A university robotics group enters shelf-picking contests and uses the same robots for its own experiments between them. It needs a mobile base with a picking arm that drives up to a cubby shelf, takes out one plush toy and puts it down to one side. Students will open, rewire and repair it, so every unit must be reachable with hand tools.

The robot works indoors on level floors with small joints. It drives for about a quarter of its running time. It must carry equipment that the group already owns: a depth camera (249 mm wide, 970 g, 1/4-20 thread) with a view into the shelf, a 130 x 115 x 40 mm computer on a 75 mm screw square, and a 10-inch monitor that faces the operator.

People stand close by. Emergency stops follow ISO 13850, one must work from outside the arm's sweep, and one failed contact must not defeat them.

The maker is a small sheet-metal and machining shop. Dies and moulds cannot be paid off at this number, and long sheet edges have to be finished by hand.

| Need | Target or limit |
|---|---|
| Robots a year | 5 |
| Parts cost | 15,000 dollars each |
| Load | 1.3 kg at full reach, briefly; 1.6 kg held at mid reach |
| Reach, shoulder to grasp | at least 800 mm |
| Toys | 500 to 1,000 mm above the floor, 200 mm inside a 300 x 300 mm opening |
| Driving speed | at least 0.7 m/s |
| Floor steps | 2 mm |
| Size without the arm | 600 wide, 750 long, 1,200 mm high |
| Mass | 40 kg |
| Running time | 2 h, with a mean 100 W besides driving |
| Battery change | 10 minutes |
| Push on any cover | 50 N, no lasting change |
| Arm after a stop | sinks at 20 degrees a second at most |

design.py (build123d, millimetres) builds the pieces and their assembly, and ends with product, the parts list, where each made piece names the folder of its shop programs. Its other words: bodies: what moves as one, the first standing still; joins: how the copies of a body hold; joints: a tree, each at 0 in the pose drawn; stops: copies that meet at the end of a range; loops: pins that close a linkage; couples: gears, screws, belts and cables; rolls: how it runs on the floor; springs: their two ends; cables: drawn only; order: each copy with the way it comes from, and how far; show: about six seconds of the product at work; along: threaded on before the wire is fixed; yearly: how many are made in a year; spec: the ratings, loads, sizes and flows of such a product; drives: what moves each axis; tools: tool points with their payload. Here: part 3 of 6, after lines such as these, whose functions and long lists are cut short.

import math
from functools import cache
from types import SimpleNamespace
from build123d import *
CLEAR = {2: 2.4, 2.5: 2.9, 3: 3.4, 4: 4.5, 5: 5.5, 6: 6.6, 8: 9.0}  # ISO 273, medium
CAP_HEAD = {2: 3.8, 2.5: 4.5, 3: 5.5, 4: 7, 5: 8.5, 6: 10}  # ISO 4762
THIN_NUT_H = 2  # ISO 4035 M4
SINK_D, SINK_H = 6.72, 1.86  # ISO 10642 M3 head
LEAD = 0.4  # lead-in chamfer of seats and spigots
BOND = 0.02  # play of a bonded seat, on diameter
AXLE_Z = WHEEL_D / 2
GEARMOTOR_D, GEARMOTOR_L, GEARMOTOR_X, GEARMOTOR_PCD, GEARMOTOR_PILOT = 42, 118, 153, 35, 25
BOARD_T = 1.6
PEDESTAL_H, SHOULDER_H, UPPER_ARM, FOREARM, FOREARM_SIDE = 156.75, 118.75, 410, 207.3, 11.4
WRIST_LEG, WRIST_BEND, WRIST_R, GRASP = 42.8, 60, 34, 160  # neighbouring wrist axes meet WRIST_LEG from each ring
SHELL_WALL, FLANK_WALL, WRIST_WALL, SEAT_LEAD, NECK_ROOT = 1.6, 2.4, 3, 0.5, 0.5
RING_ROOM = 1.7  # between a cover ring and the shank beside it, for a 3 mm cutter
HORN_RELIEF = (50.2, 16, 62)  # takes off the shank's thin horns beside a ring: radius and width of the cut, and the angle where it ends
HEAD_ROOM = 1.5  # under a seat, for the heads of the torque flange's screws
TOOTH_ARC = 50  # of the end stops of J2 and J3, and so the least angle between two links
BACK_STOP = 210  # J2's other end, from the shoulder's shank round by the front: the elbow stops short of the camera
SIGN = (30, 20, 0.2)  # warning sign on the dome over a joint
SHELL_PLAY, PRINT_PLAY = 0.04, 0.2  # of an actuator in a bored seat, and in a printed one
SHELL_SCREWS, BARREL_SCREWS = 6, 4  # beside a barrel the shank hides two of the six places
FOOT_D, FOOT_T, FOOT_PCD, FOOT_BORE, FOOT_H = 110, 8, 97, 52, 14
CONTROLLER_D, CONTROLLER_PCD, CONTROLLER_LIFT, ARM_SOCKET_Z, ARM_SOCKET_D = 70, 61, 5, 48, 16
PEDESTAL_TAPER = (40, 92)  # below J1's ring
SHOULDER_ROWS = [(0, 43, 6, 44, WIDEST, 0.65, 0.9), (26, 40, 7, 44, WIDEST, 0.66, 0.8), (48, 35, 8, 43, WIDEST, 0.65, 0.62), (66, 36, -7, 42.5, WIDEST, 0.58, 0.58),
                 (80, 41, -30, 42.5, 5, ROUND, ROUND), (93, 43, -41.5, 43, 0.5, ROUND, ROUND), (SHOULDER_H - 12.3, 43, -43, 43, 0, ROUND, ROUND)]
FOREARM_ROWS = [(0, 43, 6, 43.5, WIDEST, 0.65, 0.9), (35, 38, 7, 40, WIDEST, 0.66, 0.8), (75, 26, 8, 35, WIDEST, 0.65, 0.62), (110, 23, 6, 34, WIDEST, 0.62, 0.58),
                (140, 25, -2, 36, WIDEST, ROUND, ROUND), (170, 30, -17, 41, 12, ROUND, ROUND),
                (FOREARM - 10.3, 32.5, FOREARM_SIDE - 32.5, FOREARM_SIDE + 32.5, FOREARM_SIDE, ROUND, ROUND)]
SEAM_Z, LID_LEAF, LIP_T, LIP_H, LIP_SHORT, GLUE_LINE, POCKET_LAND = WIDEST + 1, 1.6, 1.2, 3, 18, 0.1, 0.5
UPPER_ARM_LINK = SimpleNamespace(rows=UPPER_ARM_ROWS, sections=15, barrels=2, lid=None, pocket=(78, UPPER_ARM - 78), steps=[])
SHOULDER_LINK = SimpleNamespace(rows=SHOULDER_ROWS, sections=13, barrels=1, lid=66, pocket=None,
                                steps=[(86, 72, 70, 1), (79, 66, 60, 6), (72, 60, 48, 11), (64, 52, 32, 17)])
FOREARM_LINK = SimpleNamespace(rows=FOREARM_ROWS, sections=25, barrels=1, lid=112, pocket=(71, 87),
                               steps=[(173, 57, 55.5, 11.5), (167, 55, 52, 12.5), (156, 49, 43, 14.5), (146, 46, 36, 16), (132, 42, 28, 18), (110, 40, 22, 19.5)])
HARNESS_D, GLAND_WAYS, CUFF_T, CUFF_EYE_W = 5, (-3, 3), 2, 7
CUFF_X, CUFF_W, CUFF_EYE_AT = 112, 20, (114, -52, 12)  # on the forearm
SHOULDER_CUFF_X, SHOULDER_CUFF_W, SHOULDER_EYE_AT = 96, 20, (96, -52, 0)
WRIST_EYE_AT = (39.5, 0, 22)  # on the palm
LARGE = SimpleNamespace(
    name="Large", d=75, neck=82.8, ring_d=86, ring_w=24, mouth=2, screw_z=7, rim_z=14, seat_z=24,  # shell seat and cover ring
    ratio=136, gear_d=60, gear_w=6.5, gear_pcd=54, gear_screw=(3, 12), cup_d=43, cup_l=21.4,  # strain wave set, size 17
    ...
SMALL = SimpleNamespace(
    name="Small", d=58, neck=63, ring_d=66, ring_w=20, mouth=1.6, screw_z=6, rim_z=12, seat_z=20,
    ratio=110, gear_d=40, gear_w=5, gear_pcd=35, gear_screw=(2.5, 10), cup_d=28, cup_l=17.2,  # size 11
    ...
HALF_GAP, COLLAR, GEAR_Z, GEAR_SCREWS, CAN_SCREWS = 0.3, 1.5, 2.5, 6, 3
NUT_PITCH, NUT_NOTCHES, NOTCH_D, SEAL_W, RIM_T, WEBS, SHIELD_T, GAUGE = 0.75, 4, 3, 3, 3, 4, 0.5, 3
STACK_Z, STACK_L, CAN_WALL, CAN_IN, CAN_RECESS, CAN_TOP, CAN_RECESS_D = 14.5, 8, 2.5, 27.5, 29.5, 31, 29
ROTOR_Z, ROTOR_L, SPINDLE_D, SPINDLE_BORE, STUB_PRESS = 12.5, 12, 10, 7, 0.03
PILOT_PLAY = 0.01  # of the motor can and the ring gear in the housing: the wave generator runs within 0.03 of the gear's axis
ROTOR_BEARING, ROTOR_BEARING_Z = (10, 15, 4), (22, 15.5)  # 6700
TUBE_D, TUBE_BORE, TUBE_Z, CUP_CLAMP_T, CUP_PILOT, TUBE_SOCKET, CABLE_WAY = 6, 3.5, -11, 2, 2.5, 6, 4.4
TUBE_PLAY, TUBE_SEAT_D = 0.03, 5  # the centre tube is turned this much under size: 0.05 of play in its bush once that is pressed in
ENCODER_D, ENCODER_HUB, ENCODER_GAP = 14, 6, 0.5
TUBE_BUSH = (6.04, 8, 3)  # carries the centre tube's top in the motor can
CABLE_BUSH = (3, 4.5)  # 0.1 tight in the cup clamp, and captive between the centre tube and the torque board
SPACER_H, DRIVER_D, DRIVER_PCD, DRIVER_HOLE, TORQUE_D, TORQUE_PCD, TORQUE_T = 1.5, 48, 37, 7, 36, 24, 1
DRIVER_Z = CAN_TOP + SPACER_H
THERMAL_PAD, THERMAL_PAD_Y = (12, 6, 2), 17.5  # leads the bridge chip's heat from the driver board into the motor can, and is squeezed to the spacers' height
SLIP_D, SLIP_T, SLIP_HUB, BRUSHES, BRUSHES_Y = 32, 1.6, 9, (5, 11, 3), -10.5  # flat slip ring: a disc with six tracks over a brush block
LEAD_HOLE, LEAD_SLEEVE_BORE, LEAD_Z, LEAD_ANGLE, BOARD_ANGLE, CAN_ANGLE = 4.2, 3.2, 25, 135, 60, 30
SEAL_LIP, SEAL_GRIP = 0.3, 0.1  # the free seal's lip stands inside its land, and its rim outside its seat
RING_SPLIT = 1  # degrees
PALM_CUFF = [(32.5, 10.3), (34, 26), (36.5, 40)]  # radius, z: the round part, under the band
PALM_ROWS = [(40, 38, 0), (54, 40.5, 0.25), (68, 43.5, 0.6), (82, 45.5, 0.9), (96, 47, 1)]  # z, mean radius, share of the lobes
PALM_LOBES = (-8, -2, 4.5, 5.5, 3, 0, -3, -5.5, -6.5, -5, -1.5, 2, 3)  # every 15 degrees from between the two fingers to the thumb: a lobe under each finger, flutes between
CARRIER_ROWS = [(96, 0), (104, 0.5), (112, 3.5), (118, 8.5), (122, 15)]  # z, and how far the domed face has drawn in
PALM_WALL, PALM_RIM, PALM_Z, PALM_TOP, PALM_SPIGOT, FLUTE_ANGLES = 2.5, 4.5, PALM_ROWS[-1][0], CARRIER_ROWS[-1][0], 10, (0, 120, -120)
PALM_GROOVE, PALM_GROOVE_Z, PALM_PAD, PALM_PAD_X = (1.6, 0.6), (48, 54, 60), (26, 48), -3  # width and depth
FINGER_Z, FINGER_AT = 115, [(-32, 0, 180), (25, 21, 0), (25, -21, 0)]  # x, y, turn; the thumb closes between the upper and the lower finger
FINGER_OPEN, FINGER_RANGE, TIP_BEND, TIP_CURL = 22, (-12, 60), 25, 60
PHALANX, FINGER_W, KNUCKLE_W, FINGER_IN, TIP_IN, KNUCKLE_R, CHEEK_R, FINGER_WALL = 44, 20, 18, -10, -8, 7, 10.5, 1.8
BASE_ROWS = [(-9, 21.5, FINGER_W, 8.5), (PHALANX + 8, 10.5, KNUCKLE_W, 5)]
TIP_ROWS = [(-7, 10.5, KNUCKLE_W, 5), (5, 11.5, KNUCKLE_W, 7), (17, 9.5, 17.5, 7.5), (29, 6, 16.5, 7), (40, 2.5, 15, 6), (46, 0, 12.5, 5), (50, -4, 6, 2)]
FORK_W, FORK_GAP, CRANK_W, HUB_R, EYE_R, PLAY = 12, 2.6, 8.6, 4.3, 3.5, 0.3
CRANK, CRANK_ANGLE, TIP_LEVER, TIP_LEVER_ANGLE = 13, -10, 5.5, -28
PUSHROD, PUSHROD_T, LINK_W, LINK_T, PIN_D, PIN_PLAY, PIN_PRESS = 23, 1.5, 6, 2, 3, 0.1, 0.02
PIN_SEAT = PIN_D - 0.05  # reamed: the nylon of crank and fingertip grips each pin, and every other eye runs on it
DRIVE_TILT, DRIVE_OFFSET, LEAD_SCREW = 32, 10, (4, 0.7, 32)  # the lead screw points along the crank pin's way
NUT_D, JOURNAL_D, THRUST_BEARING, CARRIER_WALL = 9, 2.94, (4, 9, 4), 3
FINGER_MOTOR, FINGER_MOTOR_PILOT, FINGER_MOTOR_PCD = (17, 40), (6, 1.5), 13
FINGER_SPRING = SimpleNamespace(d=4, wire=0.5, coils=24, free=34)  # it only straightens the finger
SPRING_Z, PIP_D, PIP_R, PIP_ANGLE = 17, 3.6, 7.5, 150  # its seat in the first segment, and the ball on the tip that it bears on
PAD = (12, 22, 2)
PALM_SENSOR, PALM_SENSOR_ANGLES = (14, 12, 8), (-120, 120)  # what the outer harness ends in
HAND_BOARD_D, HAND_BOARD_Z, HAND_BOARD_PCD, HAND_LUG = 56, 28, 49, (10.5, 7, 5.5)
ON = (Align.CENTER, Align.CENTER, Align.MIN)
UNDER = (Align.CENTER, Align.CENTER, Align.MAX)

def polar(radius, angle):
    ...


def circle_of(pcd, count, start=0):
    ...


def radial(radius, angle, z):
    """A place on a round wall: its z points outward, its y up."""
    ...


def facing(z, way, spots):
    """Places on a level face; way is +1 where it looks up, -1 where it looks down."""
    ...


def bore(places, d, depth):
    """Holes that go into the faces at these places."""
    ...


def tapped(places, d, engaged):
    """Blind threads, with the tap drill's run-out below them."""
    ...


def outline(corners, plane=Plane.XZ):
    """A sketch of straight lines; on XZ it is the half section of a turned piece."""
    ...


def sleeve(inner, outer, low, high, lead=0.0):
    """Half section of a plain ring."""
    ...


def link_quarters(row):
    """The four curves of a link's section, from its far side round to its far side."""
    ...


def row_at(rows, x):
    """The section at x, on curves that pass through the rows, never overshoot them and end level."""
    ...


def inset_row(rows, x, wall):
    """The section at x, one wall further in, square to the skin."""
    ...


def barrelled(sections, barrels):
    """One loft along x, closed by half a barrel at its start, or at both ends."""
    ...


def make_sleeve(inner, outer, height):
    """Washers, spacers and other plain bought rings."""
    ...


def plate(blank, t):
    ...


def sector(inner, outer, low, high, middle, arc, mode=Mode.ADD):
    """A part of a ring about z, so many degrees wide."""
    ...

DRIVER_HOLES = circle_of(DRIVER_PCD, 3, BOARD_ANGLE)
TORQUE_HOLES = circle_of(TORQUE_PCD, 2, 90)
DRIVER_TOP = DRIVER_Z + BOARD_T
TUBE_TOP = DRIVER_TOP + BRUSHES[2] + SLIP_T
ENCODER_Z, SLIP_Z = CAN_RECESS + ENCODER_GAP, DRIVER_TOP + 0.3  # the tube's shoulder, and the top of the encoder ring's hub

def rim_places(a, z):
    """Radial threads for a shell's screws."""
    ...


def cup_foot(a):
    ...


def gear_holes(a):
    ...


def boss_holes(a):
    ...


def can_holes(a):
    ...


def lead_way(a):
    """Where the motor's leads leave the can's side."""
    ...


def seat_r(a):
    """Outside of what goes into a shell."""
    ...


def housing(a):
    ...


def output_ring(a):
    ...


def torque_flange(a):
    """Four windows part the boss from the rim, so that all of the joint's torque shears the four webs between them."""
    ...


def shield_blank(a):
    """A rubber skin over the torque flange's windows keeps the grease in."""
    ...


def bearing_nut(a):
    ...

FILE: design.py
def can_section(a):
    """The can as turned, before the room round its spindle is milled."""
    r, low, outer, mouth = seat_r(a) - 0.1, a.rim_z - 1.5, a.stator_d / 2 + CAN_WALL, a.stator_d / 2 + 0.5
    pilot, (_, bush_d, bush_l) = (a.can_pilot - PILOT_PLAY) / 2, TUBE_BUSH
    return [(SPINDLE_BORE / 2, ROTOR_BEARING_Z[1]), (mouth, ROTOR_BEARING_Z[1]), (mouth, low), (pilot, low, 0.3), (pilot, a.rim_z),
            (r, a.rim_z), (r, a.rim_z + RIM_T, LEAD), (outer, a.rim_z + RIM_T), (outer, CAN_TOP, LEAD), (CAN_RECESS_D / 2, CAN_TOP), (CAN_RECESS_D / 2, CAN_RECESS),
            (bush_d / 2, CAN_RECESS, 0.3), (bush_d / 2, CAN_RECESS - bush_l), (SPINDLE_BORE / 2, CAN_RECESS - bush_l)]


def can_room(a):
    """The annular room, as steps of inner diameter, outer diameter and floor."""
    spindle = SPINDLE_D - BOND
    return [(spindle, a.stator_d + BOND, STACK_Z + STACK_L), (spindle, a.stator_d - 2, ROTOR_BEARING_Z[0] + ROTOR_BEARING[2]), (SPINDLE_D + 1.6, a.stator_d - 2, CAN_IN)]


def motor_can(a):
    with BuildPart() as piece:
        revolve(outline(can_section(a)), Axis.Z)
        for inner, outer, floor in can_room(a):
            revolve(outline(sleeve(inner, outer, ROTOR_BEARING_Z[1], floor)), Axis.Z, mode=Mode.SUBTRACT)
        bore(facing(a.rim_z + RIM_T, 1, can_holes(a)), CLEAR[2.5], RIM_T)
        bore(facing(CAN_TOP, 1, DRIVER_HOLES), 2, CAN_TOP - CAN_IN)
        bore([lead_way(a)], LEAD_HOLE, 2 * CAN_WALL)
    return piece.part


def rotor_shaft_section(a):
    """A bell over the two rotor bearings, with a hollow stub for the wave generator."""
    r, top, race = (a.rotor_bore - BOND) / 2, ROTOR_BEARING_Z[0] + ROTOR_BEARING[2], (ROTOR_BEARING[1] + BOND) / 2
    return [(SPINDLE_BORE / 2, GEAR_Z), ((SPINDLE_D + STUB_PRESS) / 2, GEAR_Z, LEAD), ((SPINDLE_D + STUB_PRESS) / 2, ROTOR_Z), (r, ROTOR_Z, LEAD), (r, ROTOR_Z + ROTOR_L),
            (r + 1.2, ROTOR_Z + ROTOR_L), (r + 1.2, top), (race, top, 0.3), (race, ROTOR_BEARING_Z[1]), (race - 0.9, ROTOR_BEARING_Z[1]),
            (race - 0.9, ROTOR_BEARING_Z[1] - 0.7), (SPINDLE_BORE / 2, ROTOR_BEARING_Z[1] - 0.7)]


def turned(section):
    with BuildPart() as piece:
        revolve(outline(section), Axis.Z)
    return piece.part


def cup_clamp_section(a):
    """Washer over the flexspline's boss; its pilot centres the cup on the flange, its socket holds the centre tube."""
    seat_z, way = cup_foot(a) + a.boss_t, CABLE_WAY / 2
    return [(way, cup_foot(a) - CUP_PILOT), (a.boss_bore / 2 - 0.02, cup_foot(a) - CUP_PILOT, 0.3), (a.boss_bore / 2 - 0.02, seat_z), (a.boss_d / 2, seat_z),
            (a.boss_d / 2, seat_z + CUP_CLAMP_T), (4.1, seat_z + CUP_CLAMP_T), (4.1, TUBE_Z + TUBE_SOCKET), (TUBE_D / 2, TUBE_Z + TUBE_SOCKET, LEAD),
            (TUBE_D / 2, TUBE_Z), (way, TUBE_Z)]


def cup_clamp(a):
    with BuildPart() as piece:
        revolve(outline(cup_clamp_section(a)), Axis.Z)
        bore(facing(cup_foot(a) + a.boss_t + CUP_CLAMP_T, 1, boss_holes(a)), CLEAR[a.boss_screw[0]], CUP_CLAMP_T)
    return piece.part


def centre_tube_section():
    """Its foot stands on the floor of the cup clamp's socket, its body runs in the bush, and the encoder ring stops on its shoulder."""
    r, seat = (TUBE_D - TUBE_PLAY) / 2, (TUBE_SEAT_D - BOND) / 2
    return [(TUBE_BORE / 2, TUBE_Z), (r, TUBE_Z, 0.3), (r, ENCODER_Z, 0.15), (seat, ENCODER_Z), (seat, TUBE_TOP, 0.3), (TUBE_BORE / 2, TUBE_TOP)]


def make_centre_tube():
    return turned(centre_tube_section())


SIZES = {a.name: a for a in (LARGE, SMALL)}


def make_large_housing():
    return housing(LARGE)


def make_small_housing():
    return housing(SMALL)


def make_large_output_ring():
    return output_ring(LARGE)


def make_small_output_ring():
    return output_ring(SMALL)


def make_large_torque_flange():
    return torque_flange(LARGE)


def make_small_torque_flange():
    return torque_flange(SMALL)


def make_large_grease_shield():
    return plate(shield_blank(LARGE), SHIELD_T)


def make_small_grease_shield():
    return plate(shield_blank(SMALL), SHIELD_T)


def make_large_bearing_nut():
    return bearing_nut(LARGE)


def make_small_bearing_nut():
    return bearing_nut(SMALL)


def make_large_motor_can():
    return motor_can(LARGE)


def make_small_motor_can():
    return motor_can(SMALL)


def make_large_rotor_shaft():
    return turned(rotor_shaft_section(LARGE))


def make_small_rotor_shaft():
    return turned(rotor_shaft_section(SMALL))


def make_large_cup_clamp():
    return cup_clamp(LARGE)


def make_small_cup_clamp():
    return cup_clamp(SMALL)


# Bought parts of the actuators. The strain wave teeth are drawn as smooth faces
@cache
def make_circular_spline(size):
    a = SIZES[size]
    with BuildPart() as ring:
        revolve(outline(sleeve(a.cup_d + 0.2, a.gear_d - PILOT_PLAY, GEAR_Z, GEAR_Z + a.gear_w, 0.3)), Axis.Z)
        bore(facing(GEAR_Z + a.gear_w, 1, gear_holes(a)), CLEAR[a.gear_screw[0]], a.gear_w)
    return ring.part

@cache
def make_flexspline(size):
    a = SIZES[size]
    r, low, t = a.cup_d / 2, cup_foot(a), 0.5
    with BuildPart() as cup:
        revolve(outline([(a.boss_bore / 2, low), (r, low, 1.5), (r, GEAR_Z + a.gear_w), (r - t, GEAR_Z + a.gear_w), (r - t, low + t, 1.2), (a.boss_d / 2, low + t),
                         (a.boss_d / 2, low + a.boss_t), (a.boss_bore / 2, low + a.boss_t)]), Axis.Z)
        bore(facing(low, -1, boss_holes(a)), CLEAR[a.boss_screw[0]], a.boss_t)
    return cup.part


@cache
def make_wave_generator(size):
    a = SIZES[size]
    r, top = a.cup_d / 2 - 0.6, GEAR_Z + a.gear_w - 0.3
    return turned([(SPINDLE_D / 2, GEAR_Z), (r, GEAR_Z, 0.4), (r, top), (r - 1.3, top), (r - 1.3, top - 2), (r - 3.7, top - 2), (r - 3.7, top), (a.hub_d / 2, top),
                   (a.hub_d / 2, ROTOR_Z), (SPINDLE_D / 2, ROTOR_Z)])


@cache
def make_bearing_ring(inner, outer, width, which):
    """The inner or outer ring of a bearing; its balls or crossed rollers are drawn as a ridge on the inner ring."""
    p, h, c, gap = (inner + outer) / 4, (outer - inner) / 8, width / 2, (outer - inner) / 50 + 0.1
    if which == "inner":
        return turned([(inner / 2, 0, 0.15), (p - gap, 0), (p - gap, c - h), (p + h - gap, c), (p - gap, c + h), (p - gap, width), (inner / 2, width, 0.15)])
    return turned([(p + gap, 0), (outer / 2, 0, 0.15), (outer / 2, width, 0.15), (p + gap, width), (p + gap, c + h - 2 * gap + 0.05), (p + h - gap + 0.05, c), (p + gap, c - h + 2 * gap - 0.05)])


@cache
def make_grease_seal(size):
    a = SIZES[size]
    r, top, lip, rim = a.step_d / 2, -HALF_GAP - 0.3, a.step_d / 2 - SEAL_LIP, a.step_d / 2 + SEAL_W + SEAL_GRIP
    return turned([(lip, top - 2.2), (r + 0.8, top - 2.4), (r + 1.2, top - 0.9), (r + 2, top - 0.9), (r + 2, -HALF_GAP - SEAL_W), (rim, -HALF_GAP - SEAL_W), (rim, top), (r + 0.6, top)])


@cache
def make_stator(size):
    a = SIZES[size]
    r, air, top = a.stator_d / 2, a.air_d / 2, STACK_Z + STACK_L
    with BuildPart() as stator:
        revolve(outline([(air, STACK_Z), (air + 1.3, STACK_Z), (air + 1.3, STACK_Z - a.winding, 1), (r - 1.6, STACK_Z - a.winding, 1), (r - 1.6, STACK_Z), (r, STACK_Z), (r, top),
                         (r - 1.6, top), (r - 1.6, top + a.winding, 1), (air + 1.3, top + a.winding, 1), (air + 1.3, top), (air, top)]), Axis.Z)
        with Locations((0, 0, STACK_Z + STACK_L / 2)), PolarLocations(air, a.slots):
            Box(2, 1.2, STACK_L, mode=Mode.SUBTRACT)  # slot mouths
    return stator.part


@cache
def make_rotor(size):
    a = SIZES[size]
    return turned(sleeve(a.rotor_bore, a.air_d - 2 * a.air_gap, ROTOR_Z, ROTOR_Z + ROTOR_L))


@cache
def make_cable_bush(size):
    """Keeps the slip ring's leads off the edges of the cup clamp and the torque flange."""
    return turned(sleeve(*CABLE_BUSH, SIZES[size].face_z, TUBE_Z, 0.2))


def make_lead_sleeve():
    """Keeps the motor's leads off the edges of their hole, in which it is 0.1 tight."""
    return make_sleeve(LEAD_SLEEVE_BORE, LEAD_HOLE + 0.1, CAN_WALL)


def make_tube_bush():
    inner, outer, length = TUBE_BUSH
    return turned(sleeve(inner, outer + 0.03, 0, length, 0.2))  # 0.03 tight in the motor can


def make_thermal_pad():
    with BuildPart() as pad:
        Box(*THERMAL_PAD, align=ON)
    return pad.part


@cache
def make_encoder_ring():
    """A magnet ring on a steel hub, which reaches through the driver board and carries the slip ring's disc."""
    r, top = TUBE_SEAT_D / 2, DRIVER_Z - ENCODER_GAP
    return turned([(r, ENCODER_Z, 0.2), (ENCODER_D / 2, ENCODER_Z), (ENCODER_D / 2, top), (ENCODER_HUB / 2, top), (ENCODER_HUB / 2, SLIP_Z), (r, SLIP_Z)])


@cache
def make_encoder_reader():
    with BuildPart() as reader:
        with Locations((-10, 0, DRIVER_Z)):
            Box(5, 6, 2.2, align=UNDER)
    return reader.part


@cache
def make_slip_ring_stator():
    with BuildPart() as block:
        with Locations((0, BRUSHES_Y, DRIVER_TOP)):
            Box(*BRUSHES, align=ON)
    return block.part


@cache
def make_slip_ring_rotor():
    r, tracks = TUBE_SEAT_D / 2, TUBE_TOP - SLIP_T
    return turned([(r, SLIP_Z, 0.2), (SLIP_HUB / 2, SLIP_Z), (SLIP_HUB / 2, tracks), (SLIP_D / 2, tracks), (SLIP_D / 2, TUBE_TOP), (r, TUBE_TOP)])


@cache
def make_strain_gauge():
    with BuildPart() as gauge:
        Box(GAUGE, GAUGE, 0.3, align=ON)
    return gauge.part


# ================================================================ arm shells
NEAR_BARREL, FAR_BARREL = Rot(0, 0, 90), Pos(UPPER_ARM) * Rot(0, 0, -90)  # mouths, with the shank toward their -y
WRIST_NEXT = Pos(0, 0, WRIST_LEG) * Rot(WRIST_BEND, 0, 0) * Pos(0, 0, WRIST_LEG)  # from one wrist ring to the next
TURN_OVER = Rot(0, 180, 0)


def end_mouth(length, side):
    """The ring at the far end of a link that runs along x."""
    return Location(Plane((length, 0, side), x_dir=(0, 1, 0), z_dir=(-1, 0, 0)))


# A shell's mouths: the actuator, the ring's middle with z into the shell, and the number of screws.
UPPER_ARM_MOUTHS = [(LARGE, NEAR_BARREL, BARREL_SCREWS), (LARGE, FAR_BARREL, BARREL_SCREWS)]
SHOULDER_MOUTHS = [(LARGE, NEAR_BARREL, BARREL_SCREWS), (LARGE, end_mouth(SHOULDER_H, 0), SHELL_SCREWS)]
FOREARM_MOUTHS = [(LARGE, NEAR_BARREL, BARREL_SCREWS), (SMALL, end_mouth(FOREARM, FOREARM_SIDE), SHELL_SCREWS)]
WRIST_MOUTHS = [(SMALL, Location(), SHELL_SCREWS), (SMALL, WRIST_NEXT * TURN_OVER, SHELL_SCREWS)]
PEDESTAL_MOUTHS = [(LARGE, Location(), SHELL_SCREWS), (LARGE, Pos(0, 0, PEDESTAL_H - FOOT_T + LARGE.mouth) * TURN_OVER, SHELL_SCREWS)]


def shell_screw_places(a, z, count=SHELL_SCREWS):
    """Heads of the countersunk screws round an actuator's half."""
    return [radial(a.neck / 2 - 0.2, 360 * k / SHELL_SCREWS, z) for k in range(count)]


def neck_step(a):
    """Where a shell's skin begins, beside the cover ring."""
    return a.ring_w / 2 + 0.3


def neck(a, mouth):
    """The sleeve that takes an actuator's half, before it is bored."""
    r, step = a.neck / 2, neck_step(a)
    section = outline([(0, a.mouth), (r, a.mouth), (r, step), (r + 0.7, step), (r + 0.7, step + 0.7), (0, step + 0.7)])
    root = section.vertices().sort_by_distance((r, 0, step))[0]
    return mouth * Solid.revolve(section.fillet_2d(NECK_ROOT, [root]), 360, Axis.Z)


def seat(a, mouth, depth, play=0.0):
    """Bore and lead-in of a neck."""
    r = (a.d + play) / 2
    revolve(mouth * outline([(0, 0), (r + SEAT_LEAD, 0), (r + SEAT_LEAD, a.mouth), (r, a.mouth + SEAT_LEAD), (r, depth), (0, depth)]), Axis(mouth), mode=Mode.SUBTRACT)


def countersinks(a, mouth, count=SHELL_SCREWS):
    sink = [(0, 1), (SINK_D / 2 + 1, 1), (CLEAR[3] / 2, (CLEAR[3] - SINK_D) / 2), (CLEAR[3] / 2, -5), (0, -5)]
    for at in shell_screw_places(a, a.screw_z, count):
        revolve(mouth * at * outline(sink), Axis(mouth * at), mode=Mode.SUBTRACT)


RING_GROOVE_R = LARGE.ring_d / 2 + RING_ROOM
LIP_OUT, LIP_IN = LID_LEAF + GLUE_LINE, LID_LEAF + GLUE_LINE + LIP_T  # from the skin
REBATE_Z = SEAM_Z + LIP_H + 2 * GLUE_LINE


def stations(start, end, count):
    return [start + (end - start) * k / (count - 1) for k in range(count)]


def skin_sections(link):
    return [row_at(link.rows, x) for x in stations(0, link.rows[-1][0], link.sections)]


def room_sections(link):
    """The hollow of a lid."""
    return [(x, inset_row(link.rows, x, FLANK_WALL)[1], *inset_row(link.rows, x, SHELL_WALL)[2:]) for x, *_ in skin_sections(link)]


def pocket_sections(link):
    """The hollow in a body's shank follows the skin, and ends inside the lip."""
    def section(x):
        _, _, near, far, _, *full = inset_row(link.rows, x, SHELL_WALL)
        return x, inset_row(link.rows, x, LIP_IN + POCKET_LAND)[1], near, far, SEAM_Z + 1, *full
    return [section(x) for x in stations(*link.pocket, 5 * link.barrels + 1)]


def barrel_spots(link):
    return [(x, 0) for x in (0, link.rows[-1][0])[:link.barrels]]


def seam_outline(link, inset, past=0):
    """The link's outline on the seam, so far inside the skin. Where the lid ends square, it runs so far past that end."""
    end = link.lid + past if link.lid else link.rows[-1][0]
    left, right = ([(x, way * inset_row(link.rows, x, inset)[1], SEAM_Z) for x in stations(0, end, 9 * link.barrels + 1)] for way in (1, -1))
    close = Edge.make_line(right[-1], left[-1]) if link.lid else Edge.make_three_point_arc(right[-1], (end + left[-1][1], 0, SEAM_Z), left[-1])
    return Face(Wire([Edge.make_spline(right), close, Edge.make_spline(left[::-1]), Edge.make_three_point_arc(left[0], (-left[0][1], 0, SEAM_Z), right[0])]))


def lip_outline(link):
    return (seam_outline(link, LIP_OUT, -LIP_SHORT) - seam_outline(link, LIP_IN)).faces()[0]


def lid_space(link, mode):
    """All that lies over the seam, as far as the lid's end."""
    with Locations((link.lid or link.rows[-1][0] + LARGE.ring_d, 0, SEAM_Z)):
        Box(2 * UPPER_ARM, 2 * LARGE.ring_d, LARGE.ring_d, align=(Align.MAX, Align.CENTER, Align.MIN), mode=mode)


def end_tooth(a, mouth, arc):
    """An end stop on a barrel's mouth, toward the shank; a longer one reaches further round on one side.
    It runs between the collars and the cover ring until it meets the other link's."""
    with BuildPart() as tooth:
        sector(a.d / 2 + COLLAR + 0.2, a.neck / 2 - 0.1, HALF_GAP - a.mouth, a.mouth + 1, (TOOTH_ARC - arc) / 2 - 90, arc)
    return mouth * tooth.part


def link_body(link, mouths):
    r, width, end = HORN_RELIEF
    with BuildPart() as body:
        add(barrelled(skin_sections(link), link.barrels))
        bore(facing(neck_step(LARGE), 1, barrel_spots(link)), 2 * RING_GROOVE_R, 30)
        with BuildSketch(Plane.XY.offset(neck_step(LARGE))):
            with Locations(*[Location(spot, 180 * k) for k, spot in enumerate(barrel_spots(link))]):
                SlotArc(Edge.make_three_point_arc(polar(r, end), (-r, 0), polar(r, -end)), width)
        extrude(amount=-neck_step(LARGE), mode=Mode.SUBTRACT)
        lid_space(link, Mode.SUBTRACT)
        if link.pocket:
            add(barrelled(pocket_sections(link), 2), mode=Mode.SUBTRACT)
        extrude(lip_outline(link), LIP_H, dir=(0, 0, 1))
        for a, mouth, count in mouths:
            add(neck(a, mouth))
            if count == BARREL_SCREWS:
                add(end_tooth(a, mouth, 360 - BACK_STOP if link is SHOULDER_LINK else TOOTH_ARC))
            seat(a, mouth, a.seat_z + HEAD_ROOM)
            countersinks(a, mouth, count)
        for floor, width, height, middle in link.steps:
            with BuildSketch(Plane.YZ.offset(floor)):
                with Locations((0, middle)):
                    SlotOverall(width, height)
            extrude(amount=link.rows[-1][0] - floor, mode=Mode.SUBTRACT)
    return body.part


def link_lid(link):
    with BuildPart() as lid:
        add(barrelled(skin_sections(link), link.barrels))
        lid_space(link, Mode.INTERSECT)
        extrude(seam_outline(link, LID_LEAF, 2), REBATE_Z - SEAM_Z, dir=(0, 0, 1), mode=Mode.SUBTRACT)
        add(barrelled(room_sections(link), link.barrels), mode=Mode.SUBTRACT)
    return lid.part


def make_upper_arm():
    return link_body(UPPER_ARM_LINK, UPPER_ARM_MOUTHS)


def make_upper_arm_lid():
    return link_lid(UPPER_ARM_LINK)


def make_shoulder():
    return link_body(SHOULDER_LINK, SHOULDER_MOUTHS)


def make_shoulder_lid():
    return link_lid(SHOULDER_LINK)


def make_forearm():
    return link_body(FOREARM_LINK, FOREARM_MOUTHS)


def make_forearm_lid():
    return link_lid(FOREARM_LINK)


def elbow(leg):
    """A solid bend between two like legs; leg is their half section, from the mouth on."""
    straight, r = WRIST_LEG - WRIST_R * math.tan(math.radians(WRIST_BEND / 2)), leg[-1][0]
    with BuildPart() as form:
        with BuildSketch(Plane.XY.offset(straight)):
            Circle(r)
        revolve(axis=Axis((0, -WRIST_R, straight), (1, 0, 0)), revolution_arc=WRIST_BEND)
        for _, mouth, _ in WRIST_MOUTHS:
            revolve(mouth * outline([(0, leg[0][1]), *leg, (r, straight), (0, straight)]), Axis(mouth))
    return form.part


def make_wrist():
    a = SMALL
    skin_r, step, bore_r = a.ring_d / 2 - 0.5, neck_step(a), (a.d + PRINT_PLAY) / 2
    skin = elbow([(a.neck / 2, a.mouth), (a.neck / 2, step), (skin_r, step)])
    room = elbow([(bore_r, 0), (bore_r, a.seat_z - 2), (skin_r - WRIST_WALL, a.seat_z)])
    with BuildPart() as link:
        add(skin)
        add(room, mode=Mode.SUBTRACT)
        for _, mouth, count in WRIST_MOUTHS:
            seat(a, mouth, a.mouth + 1, PRINT_PLAY)
            countersinks(a, mouth, count)
    return link.part


PEDESTAL_SOCKET = radial(LARGE.neck / 2, -90, PEDESTAL_H - ARM_SOCKET_Z)


def pedestal_section():
    a, end, step = LARGE, PEDESTAL_H - FOOT_T, neck_step(LARGE)
    return [(a.d / 2, a.mouth, SEAT_LEAD), (a.neck / 2, a.mouth), (a.neck / 2, step), (a.ring_d / 2, step), (a.ring_d / 2, PEDESTAL_TAPER[0]),
            (a.neck / 2, PEDESTAL_TAPER[1]), (a.neck / 2, end), (a.d / 2, end, SEAT_LEAD)]


def make_pedestal():
    """A tube between J1 and the foot; z = 0 is J1's ring, z runs down."""
    with BuildPart() as tube:
        revolve(outline(pedestal_section()), Axis.Z)
        for mouth in PEDESTAL_MOUTHS:
            countersinks(*mouth)
        bore([PEDESTAL_SOCKET], ARM_SOCKET_D + 0.5, 8)
    return tube.part


def cover_ring(a):
    """A split band that is sprung open and clipped over both rows of screws."""
    inner, outer = a.neck / 2 + 0.1, a.ring_d / 2
    with BuildPart() as ring:
        revolve(outline([(inner, -a.ring_w / 2), (outer, -a.ring_w / 2, 0.5), (outer, a.ring_w / 2, 0.5), (inner, a.ring_w / 2)]), Axis.Z, revolution_arc=360 - RING_SPLIT)
    return ring.part


def make_large_cover_ring():
    return cover_ring(LARGE)


def make_small_cover_ring():
    return cover_ring(SMALL)


def harness_eye():
    """In the sketch that is being drawn: a strap's free end, pulled tight round the two leads."""
    SlotOverall(2 * (HARNESS_D + CUFF_T), HARNESS_D + 2 * CUFF_T)
    SlotOverall(2 * HARNESS_D, HARNESS_D, mode=Mode.SUBTRACT)


def cuff(link, middle, width, eye):
    rows = [inset_row(link, middle + way * width / 2, 0) for way in (-1, 0, 1)]
    wide = [inset_row(link, row[0], -CUFF_T) for row in rows]
    x, y, z = eye
    with BuildPart() as strap:
        loft([Face(Wire(link_quarters(row))) for row in wide])
        with BuildSketch(Plane.XY.offset(z)):
            with Locations((x, y)):
                Rectangle(2 * HARNESS_D, -y - 10, align=(Align.CENTER, Align.MIN))
                harness_eye()
        extrude(amount=CUFF_EYE_W / 2, both=True)
        loft([Face(Wire(link_quarters(row))) for row in rows], mode=Mode.SUBTRACT)
    return strap.part


def make_harness_cuff():
    return cuff(FOREARM_ROWS, CUFF_X, CUFF_W, CUFF_EYE_AT)


def make_shoulder_cuff():
    return cuff(SHOULDER_ROWS, SHOULDER_CUFF_X, SHOULDER_CUFF_W, SHOULDER_EYE_AT)


def warning_sign(link):
    """A thin label that follows the dome at a link's start."""
    skin = barrelled(skin_sections(link), link.barrels)
    with BuildPart() as sign:
        with Locations((0, 0, link.rows[0][3])):
            Box(SIGN[0], SIGN[1], 8)
        add(Pos(0, 0, SIGN[2]) * skin, mode=Mode.INTERSECT)
        add(skin, mode=Mode.SUBTRACT)
    return sign.part


def make_shoulder_sign():
    return warning_sign(SHOULDER_LINK)


def make_upper_arm_sign():
    return warning_sign(UPPER_ARM_LINK)


def make_forearm_sign():
    return warning_sign(FOREARM_LINK)


def foot_section():
    r = seat_r(LARGE)
    return [(FOOT_BORE / 2, 0, LEAD), (FOOT_D / 2, 0, LEAD), (FOOT_D / 2, FOOT_T, 1), (r, FOOT_T), (r, FOOT_T + FOOT_H, 1), (FOOT_BORE / 2, FOOT_T + FOOT_H, LEAD)]


FOOT_BOLTS = circle_of(FOOT_PCD, 4, 45)
CONTROLLER_HOLES = circle_of(CONTROLLER_PCD, 3, 90)
FOOT_SCREW_Z = FOOT_T + LARGE.screw_z - LARGE.mouth


def make_pedestal_foot():
    with BuildPart() as foot:
        revolve(outline(foot_section()), Axis.Z)
        bore(facing(FOOT_T, 1, FOOT_BOLTS), CLEAR[6], FOOT_T)
        bore(rim_places(LARGE, FOOT_SCREW_Z), 3, 14)
        tapped(facing(FOOT_T + FOOT_H, 1, CONTROLLER_HOLES), 3, 5.4)
    return foot.part


def round_board(d, t, hole, spots, screw):
    with BuildPart() as board:
        with BuildSketch():
            Circle(d / 2)
            if hole:
                Circle(hole / 2, mode=Mode.SUBTRACT)
            with Locations(*spots):
                Circle(screw / 2 + 0.1, mode=Mode.SUBTRACT)
        extrude(amount=t)
    return board.part


def make_controller_board():
    return round_board(CONTROLLER_D, BOARD_T, 0, CONTROLLER_HOLES, 3)


def make_driver_board():
    return round_board(DRIVER_D, BOARD_T, DRIVER_HOLE, DRIVER_HOLES, 2)


def make_torque_board():
    return round_board(TORQUE_D, TORQUE_T, CABLE_WAY, TORQUE_HOLES, 2)


def make_arm_socket():  # M16 round socket with its plug in, 24 V and USB
    with BuildPart() as socket:
        Cylinder(ARM_SOCKET_D / 2 + 2, 3, align=ON)
        Cylinder(ARM_SOCKET_D / 2 - 1, 12, align=ON)
        Cylinder(ARM_SOCKET_D / 2, 12, align=UNDER)
    return socket.part


# ================================================================ hand
FINGER_PLACES = [Pos(x, y, FINGER_Z) * Rot(0, 0, turn) for x, y, turn in FINGER_AT]
FLUTES = {angle: PALM_ROWS[-1][1] + PALM_LOBES[abs(angle) // 15] for angle in FLUTE_ANGLES}  # their radii at the rim
PALM_SCREWS = [radial(r - 0.6, angle, PALM_Z - 6) for angle, r in FLUTES.items()]
SENSOR_SEATS = [radial(FLUTES[angle] - 2, angle, PALM_Z + 2 + PALM_SENSOR[1] / 2) for angle in PALM_SENSOR_ANGLES]
HAND_BOARD_HOLES = circle_of(HAND_BOARD_PCD, 3, 60)
CRANK_PIN, TIP_PIN, PIP = polar(CRANK, CRANK_ANGLE), polar(TIP_LEVER, TIP_LEVER_ANGLE), polar(PIP_R, PIP_ANGLE)  # x and z from the pivot, or from the knuckle
LINK_L = math.dist(CRANK_PIN, (TIP_PIN[0], PHALANX + TIP_PIN[1]))
SPRING_TOP = PHALANX + PIP[1] - math.sqrt((PIP_D / 2) ** 2 - (FINGER_SPRING.d / 2 - FINGER_SPRING.wire) ** 2)
PIVOT_L = FINGER_W + 8
DRIVE = Rot(0, DRIVE_TILT, 0) * Pos(DRIVE_OFFSET)  # z runs along the lead screw
FINGER_MOTOR_HOLES = circle_of(FINGER_MOTOR_PCD, 2, 90)


def crank_pin(opened):
    """x and z of the crank's pin beside the lead screw, when the finger stands so far open."""
    x, z = polar(CRANK, CRANK_ANGLE + DRIVE_TILT - opened)
    return x - DRIVE_OFFSET, z


def nut_z(opened):
    """Where the nut then stands along the lead screw."""
    x, z = crank_pin(opened)
    return z - math.sqrt(PUSHROD ** 2 - x ** 2)


def crank_lead(curl):
    """How far the crank is ahead of the first segment when the tip has curled so far."""
    x, z = polar(TIP_LEVER, TIP_LEVER_ANGLE + curl)
    reach = math.hypot(x, PHALANX + z)
    return math.degrees(math.atan2(PHALANX + z, x) - math.acos((reach ** 2 + CRANK ** 2 - LINK_L ** 2) / (2 * reach * CRANK))) - CRANK_ANGLE


COLLAR_Z = nut_z(FINGER_RANGE[1]) - NUT_D / 2 - THIN_NUT_H  # the open finger's nut stops on the collar
THRUST_Z = COLLAR_Z - THRUST_BEARING[2]
FINGER_MOTOR_Z = THRUST_Z - CARRIER_WALL


def across(spots, y):
    """Places on the finger's side at y, for holes that go in along -y."""
    return [Location((x, y, z), (-90, 0, 0)) for x, z in spots]


def palm_section(z, r, share, inset=0):
    """Three lobes, each a curve from flute to flute."""
    spots = [(*polar(r + share * lobe - inset, 15 * k), z) for k, lobe in enumerate(PALM_LOBES + PALM_LOBES[-2:0:-1])]
    steps = len(spots) // 3
    return Face(Wire([Edge.make_spline((spots + spots)[k:k + steps + 1], [(*polar(1, 15 * n + 90), 0) for n in (k, k + steps)]) for k in range(0, len(spots), steps)]))


def rim_section(z, inset):
    """The outline of the palm's rim, at another height."""
    return palm_section(z, *PALM_ROWS[-1][1:], inset)


def palm_row(z):
    low, high = next(pair for pair in zip(PALM_ROWS, PALM_ROWS[1:]) if pair[1][0] >= z)
    return [a + (b - a) * (z - low[0]) / (high[0] - low[0]) for a, b in zip(low, high)]


def make_palm():
    a, (groove_w, groove_deep) = SMALL, PALM_GROOVE
    bore_r, (cuff_r, cuff_z), socket = (a.d + PRINT_PLAY) / 2, PALM_CUFF[-1], rim_section(PALM_Z - PALM_SPIGOT - 2, PALM_RIM)
    with BuildPart() as palm:
        with BuildSketch(Plane.XZ):
            with BuildLine():
                Spline(*PALM_CUFF)
                Polyline(PALM_CUFF[-1], (0, cuff_z), (0, a.mouth), (a.neck / 2, a.mouth), (a.neck / 2, PALM_CUFF[0][1]), PALM_CUFF[0])
            make_face()
        revolve(axis=Axis.Z)
        loft([palm_section(*row) for row in PALM_ROWS])
        grooves = [palm_section(*palm_row(z), -3) - palm_section(*palm_row(z), groove_deep) for z in (*PALM_GROOVE_Z, PALM_Z - groove_w)]  # the last is the seam under the finger carrier
        extrude(grooves, groove_w, dir=(0, 0, 1), mode=Mode.SUBTRACT)
        revolve(outline([(0, 0), (bore_r, 0), (bore_r, 17), (PALM_CUFF[1][0] - PALM_WALL, PALM_CUFF[1][1]), (cuff_r - PALM_WALL, cuff_z + 3), (0, cuff_z + 3)]), Axis.Z, mode=Mode.SUBTRACT)
        loft([palm_section(*row, PALM_WALL) for row in (palm_row(cuff_z + 3), *PALM_ROWS[1:3])] + [socket], mode=Mode.SUBTRACT)
        extrude(socket, PALM_SPIGOT + 2, dir=(0, 0, 1), mode=Mode.SUBTRACT)
        seat(a, Location(), a.mouth + 1, PRINT_PLAY)
        countersinks(a, Location())
        with Locations((0, 0, HAND_BOARD_Z)), PolarLocations(HAND_BOARD_PCD / 2 + 2, 3, 60):  # lugs of the hand board
            Box(*HAND_LUG, align=UNDER)
        bore(facing(HAND_BOARD_Z, 1, HAND_BOARD_HOLES), 1.7, HAND_LUG[2])
        bore([at * Pos(0, 0, 2) for at in PALM_SCREWS], 6, 3)
        bore(PALM_SCREWS, 3.2, 6)
    return palm.part


def make_finger_carrier():
    """The palm's domed face, with a round knuckle and a nut channel for each finger. A channel's end wall lies between the motor and the thrust bearing."""
    wall, slot_w, spigot, floor = CARRIER_WALL, FINGER_W + 2 * PLAY, PALM_RIM + PRINT_PLAY, -KNUCKLE_R - 4
    channel = NUT_D + 1.2, FORK_W + 2 * PLAY  # the nut slides on its inner wall, and the pushrods lean outward
    cos, sin = polar(1, FINGER_RANGE[0])
    back = (FINGER_IN + (PALM_TOP - FINGER_Z) * sin) / cos  # the shut finger stops on this wall's edge
    with BuildPart() as hollow:
        extrude(rim_section(PALM_Z - PALM_SPIGOT, spigot + wall), PALM_SPIGOT + 16, dir=(0, 0, 1))
        loft([rim_section(PALM_Z + 16, spigot + wall), rim_section(PALM_TOP - wall, CARRIER_ROWS[-1][1] + 1)])
        with Locations(*FINGER_PLACES), Locations((back - wall, 0, floor - wall)):
            Box(50, PIVOT_L, 30, align=(Align.MIN, Align.CENTER, Align.MIN), mode=Mode.SUBTRACT)
        with Locations(*FINGER_PLACES):  # ribs round the pivot pins' holes
            Box(9, 100, 10, mode=Mode.SUBTRACT)
        with Locations(*PALM_SCREWS):
            Box(8, PALM_SPIGOT + 2, 12, align=UNDER, mode=Mode.SUBTRACT)
    with BuildPart() as knuckle:
        revolve(outline([(0, -PIVOT_L / 2), (CHEEK_R, -PIVOT_L / 2, 1.2), (CHEEK_R, PIVOT_L / 2, 1.2), (0, PIVOT_L / 2)], Plane.XY), Axis.Y)
        with Locations(DRIVE * Pos(0, 0, FINGER_MOTOR_Z)):
            Box(NUT_D + 2 * wall, FINGER_MOTOR_PCD + 8, -wall - FINGER_MOTOR_Z, align=ON)
    with BuildPart() as finger_room:
        with Locations((back, 0, floor)):
            Box(50, slot_w, 40, align=(Align.MIN, Align.CENTER, Align.MIN))
        with BuildSketch(Plane(DRIVE * Pos(0, 0, THRUST_Z))):
            with Locations((-NUT_D / 2 - 0.2, 0)):
                RectangleRounded(*channel, 1, align=(Align.MIN, Align.CENTER))
            with Locations(*FINGER_MOTOR_HOLES):  # ways of the motor's screws
                Circle(CAP_HEAD[2] / 2 + PLAY)
        extrude(amount=-THRUST_Z)
        with BuildSketch(Plane(Rot(0, DRIVE_TILT, 0) * Rot(90, 0, 0))):  # way of the crank
            Circle(CRANK + EYE_R + 0.5)
            with Locations((DRIVE_OFFSET - 2, 0)):
                Rectangle(20, 40, align=(Align.MIN, Align.CENTER), mode=Mode.INTERSECT)
        extrude(amount=channel[1] / 2, both=True)
        with BuildSketch(Plane(DRIVE * Pos(0, 0, FINGER_MOTOR_Z))):
            Circle((FINGER_MOTOR_PILOT[0] + PLAY) / 2)
            with Locations(*FINGER_MOTOR_HOLES):
                Circle(CLEAR[2] / 2)
        extrude(amount=wall)
    with BuildPart() as carrier:
        loft([rim_section(*row) for row in CARRIER_ROWS])
        extrude(rim_section(PALM_Z, spigot), PALM_SPIGOT, dir=(0, 0, -1))
        add(hollow.part, mode=Mode.SUBTRACT)
        with Locations(*FINGER_PLACES):
            add(knuckle.part)
            add(finger_room.part, mode=Mode.SUBTRACT)
        bore([at * Rot(90, 0, 0) * Pos(0, 0, 80) for at in FINGER_PLACES[:2]], PIN_D + PLAY, 160)  # right through, so that the pivot pins can be driven out
        with BuildSketch(*[Plane(at * radial(PIVOT_L / 2, angle, 0)) for at, angles in zip(FINGER_PLACES, ((90, -90), (90,), (-90,))) for angle in angles]):
            with Locations((0, CHEEK_R)):  # a notch at each hole's mouth
                SlotCenterToCenter(2 * CHEEK_R, 2 * PIN_D, rotation=90)
        extrude(amount=20, mode=Mode.SUBTRACT)
        with Locations(*[at * Pos(0, 10) for at in SENSOR_SEATS]):
            Box(PALM_SENSOR[0] + 2 * PLAY, PALM_SENSOR[1] + 21, 5, align=ON, mode=Mode.SUBTRACT)
        bore(PALM_SCREWS, 2.4, 13)
    return carrier.part


def make_palm_sensor():  # it looks along the fingers
    with BuildPart() as sensor:
        Box(*PALM_SENSOR, align=ON)
        fillet(sensor.edges().filter_by(Axis.Y).group_by(Axis.Z)[-1], 2)
        bore([Location((x, PALM_SENSOR[1] / 2, PALM_SENSOR[2] / 2), (-90, 0, 0)) for x in (-3, 3)], 4, 1)
    return sensor.part


def make_hand_board():
    return round_board(HAND_BOARD_D, BOARD_T, 0, HAND_BOARD_HOLES, 2.2)


WRIST_EYE = Pos(*WRIST_EYE_AT) * Rot(0, 0, 90)


def make_wrist_band():
    with BuildPart() as band:
        with BuildSketch(Plane.XZ):
            with BuildLine():
                skin = Spline(*PALM_CUFF, mode=Mode.PRIVATE).trim(0.1, 0.94)
                add(skin)
                Polyline(skin @ 1, skin @ 1 + Vector(2.5, 0), skin @ 0 + Vector(2.5, 0), skin @ 0)
            make_face()
        revolve(axis=Axis.Z)
        with BuildSketch(Plane(WRIST_EYE)):
            harness_eye()
        extrude(amount=CUFF_EYE_W / 2, both=True)
    return band.part


CRANK_SEATS, TIP_SEATS = across([(0, 0)], FORK_W / 2), across([(0, 0), TIP_PIN], FORK_W / 2)


def make_finger_crank():
    with BuildPart() as crank:
        with BuildSketch(Plane.XZ):
            with Locations(Location(polar(CRANK / 2, CRANK_ANGLE), CRANK_ANGLE)):
                SlotCenterToCenter(CRANK, 2 * EYE_R)
        extrude(amount=CRANK_W / 2, both=True)
        Box(40, FORK_GAP, 40, mode=Mode.SUBTRACT)
        with Locations(Rot(90, 0, 0)):
            Cylinder(HUB_R, FORK_W)
        bore(CRANK_SEATS, PIN_SEAT, FORK_W)
        bore(across([CRANK_PIN], FORK_W / 2), PIN_D + 0.2, FORK_W)
    return crank.part


HEEL_Z = PHALANX + FINGER_IN  # where the first segment's inner wall ends
HEEL_ANGLE = 225  # from the knuckle to there: the curled tip stops on this edge


def finger_section(inner, z, back, width, corner):
    """Flat on the gripping side, round at the back."""
    section = outline([(inner, -width / 2), (back, -width / 2), (back, width / 2), (inner, width / 2)], Plane.XY.offset(z))
    section = section.fillet_2d(corner, section.vertices().group_by(Axis.X)[-1])
    return section.fillet_2d(1.5, section.vertices().group_by(Axis.X)[0])


def make_finger_base():
    """The first segment: a tapered shell round the link, with two cheeks at each end."""
    wall = PIP[0] + 3.4  # inside of the gripping wall, which holds the spring
    with BuildPart() as segment:
        loft([finger_section(FINGER_IN, *row) for row in BASE_ROWS])
        with BuildSketch(Plane.XZ):
            with BuildLine():
                heel = RadiusArc(polar(KNUCKLE_R + 1, -60), (18, 18), -28)
                Polyline(heel @ 1, (18, PHALANX), (0, PHALANX), (FINGER_IN - 1, HEEL_Z - 1), (FINGER_IN - 1, 10), (-7, 2), heel @ 0)
            make_face()
            Circle(KNUCKLE_R + 1)
            with Locations((0, PHALANX)):
                Circle(KNUCKLE_R)
        extrude(amount=FINGER_W, both=True, mode=Mode.INTERSECT)
        loft([finger_section(wall, z, back - FINGER_WALL, FORK_W + 2 * PLAY, corner - 3) for z, back, _, corner in BASE_ROWS], mode=Mode.SUBTRACT)
        for room in ([(-20, -20), (30, -20), (30, 11), (wall + 4, 11), (wall + 4, 8), (-20, 8)], [(-20, HEEL_Z), (wall + 4, HEEL_Z), (wall + 4, 60), (-20, 60)]):
            extrude(outline(room), FORK_W / 2 + PLAY, both=True, mode=Mode.SUBTRACT)
        with Locations((0, 0, PHALANX - KNUCKLE_R)):  # way of the tip's fork
            Box(2 * (TIP_LEVER + EYE_R + PLAY), FORK_W + 2 * PLAY, 20, align=ON, mode=Mode.SUBTRACT)
        bore(across([(0, 0), (0, PHALANX)], FINGER_W / 2), PIN_D + PLAY, FINGER_W)
        bore(across([(TIP_PIN[0], PHALANX + TIP_PIN[1])], FINGER_W / 2), PIN_D + PLAY, FINGER_W)  # the link's pin is pressed in and out through these
        bore(facing(HEEL_Z, 1, [(PIP[0], 0)]), FINGER_SPRING.d + 0.5, HEEL_Z - SPRING_Z)
    return segment.part


TIP_LINE = Rot(0, -TIP_BEND, 0)
TIP_PAD = TIP_LINE * Pos(TIP_IN, 0, PHALANX - PAD[1] / 2 - 3) * Rot(0, -90, 0) * Rot(0, 0, 90)
BASE_PAD = Pos(FINGER_IN, 0, HEEL_Z - PAD[1] / 2 - 1) * Rot(0, -90, 0) * Rot(0, 0, 90)


def make_fingertip():
    """It tapers to a round end. About the knuckle: a fork for the link, a ball for the spring, and shoulders that stop on the first segment, straight and curled."""
    with BuildPart() as tip:
        loft([TIP_LINE * finger_section(TIP_IN, *row) for row in TIP_ROWS])
        extrude(outline([(20, 0), (0, 0), polar(20, HEEL_ANGLE - TIP_CURL), (-20, -20), (20, -20)]), FINGER_W, both=True, mode=Mode.SUBTRACT)
        for way in (1, -1):
            bore([Location((0, way * FINGER_W / 2, 0), (-way * 90, 0, 0))], 2 * (KNUCKLE_R + PLAY), (FINGER_W - FORK_W) / 2)
        with BuildSketch(Plane.XZ):
            Circle(HUB_R)
            with Locations(TIP_PIN):
                Circle(EYE_R)
                Rectangle(2 * EYE_R, EYE_R, align=(Align.CENTER, Align.MIN))
        extrude(amount=FORK_W / 2, both=True)
        extrude(outline([(-3, -9), (10, -9), (10, 3), (-3, 3)]), FORK_GAP / 2, both=True, mode=Mode.SUBTRACT)
        extrude(outline([(0, 0), polar(20, PIP_ANGLE - 7), (-20, -9), (0, -9)]), FINGER_SPRING.d / 2 + 0.5, both=True, mode=Mode.SUBTRACT)  # way of the spring
        with Locations((PIP[0], 0, PIP[1])):
            Sphere(PIP_D / 2)
        bore(across([(0, 0), TIP_PIN], FINGER_W / 2), PIN_SEAT, FINGER_W)
    return tip.part


def link_blank(length):
    with BuildSketch() as blank:
        with Locations((length / 2, 0)):
            SlotCenterToCenter(length, LINK_W)
    return blank.sketch

def finger_link(length, t, eye):
    with BuildPart() as link:
        extrude(link_blank(length), t)
        bore(facing(t, 1, [(0, 0), (length, 0)]), eye, t)
    return link.part


def make_finger_link():
    return finger_link(LINK_L, LINK_T, PIN_D + PIN_PLAY)


def make_pushrod():
    return finger_link(PUSHROD, PUSHROD_T, PIN_D - PIN_PRESS)


def finger_nut_section():
    half = [(0, FORK_W / 2), (JOURNAL_D / 2, FORK_W / 2, 0.2), (JOURNAL_D / 2, CRANK_W / 2), (NUT_D / 2, CRANK_W / 2, 0.3)]
    return half + [(r, -z, *edge) for r, z, *edge in half[::-1]]


NUT_THREAD = [radial(NUT_D / 2, 0, 0)]


def make_finger_nut():  # a barrel with a journal for each pushrod
    with BuildPart() as nut:
        revolve(outline(finger_nut_section()), Axis.Z)
        bore(NUT_THREAD, LEAD_SCREW[0], NUT_D)
    return nut.part


def pad_blank(size=PAD):
    with BuildSketch() as blank:
        RectangleRounded(size[0], size[1], size[0] / 3)
    return blank.sketch


def make_finger_pad():
    return plate(pad_blank(), PAD[2])


def make_palm_pad():
    return plate(pad_blank(PALM_PAD), PAD[2])


def make_finger_spring():
    return make_sleeve(FINGER_SPRING.d - 2 * FINGER_SPRING.wire, FINGER_SPRING.d, SPRING_TOP - SPRING_Z)


@cache
def make_finger_motor():
    (d, length), (pilot, proud) = FINGER_MOTOR, FINGER_MOTOR_PILOT
    with BuildPart() as case:
        revolve(outline([(0, -length), (d / 2, -length, 0.5), (d / 2, 0, 0.4), (pilot / 2, 0), (pilot / 2, proud, 0.3), (2.05, proud), (2.05, -6), (0, -6)]), Axis.Z)
        bore(facing(0, 1, FINGER_MOTOR_HOLES), 2, 4)
    return case.part


@cache
def make_lead_screw():
    d, _, length = LEAD_SCREW
    return turned([(0, -5.9), (d / 2, -5.9), (d / 2, length, 0.4), (0, length)])


def make_thrust_washer(which):
    """The seat washer of a thrust bearing with its caged balls, or its shaft washer"""
    inner, outer, height = THRUST_BEARING
    t = 0.3 * height
    if which == "shaft":
        return turned(sleeve(inner, outer, height - t, height))
    return turned([(inner / 2 + 0.1, 0), (outer / 2, 0), (outer / 2, t), (outer / 2 - 0.4, t), (outer / 2 - 0.4, height - t), (inner / 2 + 0.1, height - t)])


# ================================================================ where each copy goes, and in which order
PLACES, BODIES, JOINS, JOINTS, COUPLES, LOOPS, STOPS, SPRINGS, DRIVES, CABLES = {}, {"base": []}, [], [], [], [], [], [], [], []
ROLLERS, FASTENERS = [], {}  # every screw in a metal thread is set with medium threadlocker, and so are the actuators' bearing nuts
STANDARDS = {"Cap": "ISO4762 M", "Button": "ISO7380 M", "Countersunk": "ISO10642 M", "Tapping": "TAPPING "}
HERE, FLIP = Location(), Rot(180, 0, 0)
UP, DOWN = (0, 0, 1), (0, 0, -1)


def point(at, *xyz):
    return [round(v, 4) for v in (at * Pos(*xyz)).position]


def heading(at, way=UP):
    return [round(v, 6) for v in ((at * Pos(*way)).position - at.position).normalized()]


def axes(x, z, origin=(0, 0, 0)):
    return Location(Plane(origin, x_dir=x, z_dir=z))


def put(piece, body, *places):
    """Places copies of a piece on a body, and gives their names."""
    known = PLACES.setdefault(piece, [])
    names = [f"{piece}-{len(known) + k + 1}" for k in range(len(places))]
    known += places
    BODIES.setdefault(body, []).extend(names)
    return names


def comes(names, at=HERE, way=UP, travel=60):
    """One step of the order: the copies come from that way of the place."""
    return [{"put": names, "from": heading(at, way), "travel": travel}]


def moves(at, *legs):
    """A way in of several straight moves, from the copy's place outward."""
    return [[round(math.hypot(*leg) * v, 3) for v in heading(at, leg)] for leg in legs]


def first(names):
    return [{"put": names}]


def group(name, steps):
    return [{"group": name, "steps": steps}]


def fit(piece, body, at, way=UP, travel=60):
    return comes(put(piece, body, at), at, way, travel)


def several(piece, body, places, travel=20, way=UP):
    """Copies that each come in along their own axis; those that come the same way share a step."""
    steps = {}
    for name, at in zip(put(piece, body, *places), places):
        steps.setdefault(tuple(heading(at, way)), []).append(name)
    return [{"put": names, "from": list(along), "travel": travel} for along, names in steps.items()]


def screws(kind, d, length, body, places, at=HERE):
    name = f"{kind} screw {'' if kind == 'Tapping' else 'M'}{d}x{length}"
    FASTENERS[name] = {"bought": f"{STANDARDS[kind]}{d}x{length}"}
    return several(name, body, [at * place for place in places], length + 1)


def last(piece):
    return f"{piece}-{len(PLACES[piece])}"


def join(how, one, *others):
    JOINS.extend([last(other), last(one), how] for other in others)


def hinge(name, on, moves, at, way=UP, **more):
    JOINTS.append({"name": name, "type": "hinge", "on": on, "moves": moves, "at": point(at, 0, 0, 0), "axis": heading(at, way), **more})


def cable(d, colour, *runs):
    """A run is a body, a place, and points in that place."""
    spots = [(body, Vector(point(at, *xyz))) for body, at, *points in runs for xyz in points]
    ways = []
    for k, (_, spot) in enumerate(spots):
        legs = [(b[1] - a[1]).normalized() for a, b in zip(spots[max(k - 1, 0):k + 1], spots[max(k - 1, 0) + 1:k + 2])]
        ways.append(sum(legs[1:], legs[0]).normalized())
    CABLES.append({"d": d, "finish": f"{colour} plastic", "through": [[body, list(spot), [round(v, 4) for v in way]] for (body, spot), way in zip(spots, ways)]})


# ---------------------------------------------------------------- base
def wheel_place(turn):
    return Rot(0, 0, turn) * axes((0, 1, 0), (1, 0, 0), (GEARMOTOR_X, 0, AXLE_Z))
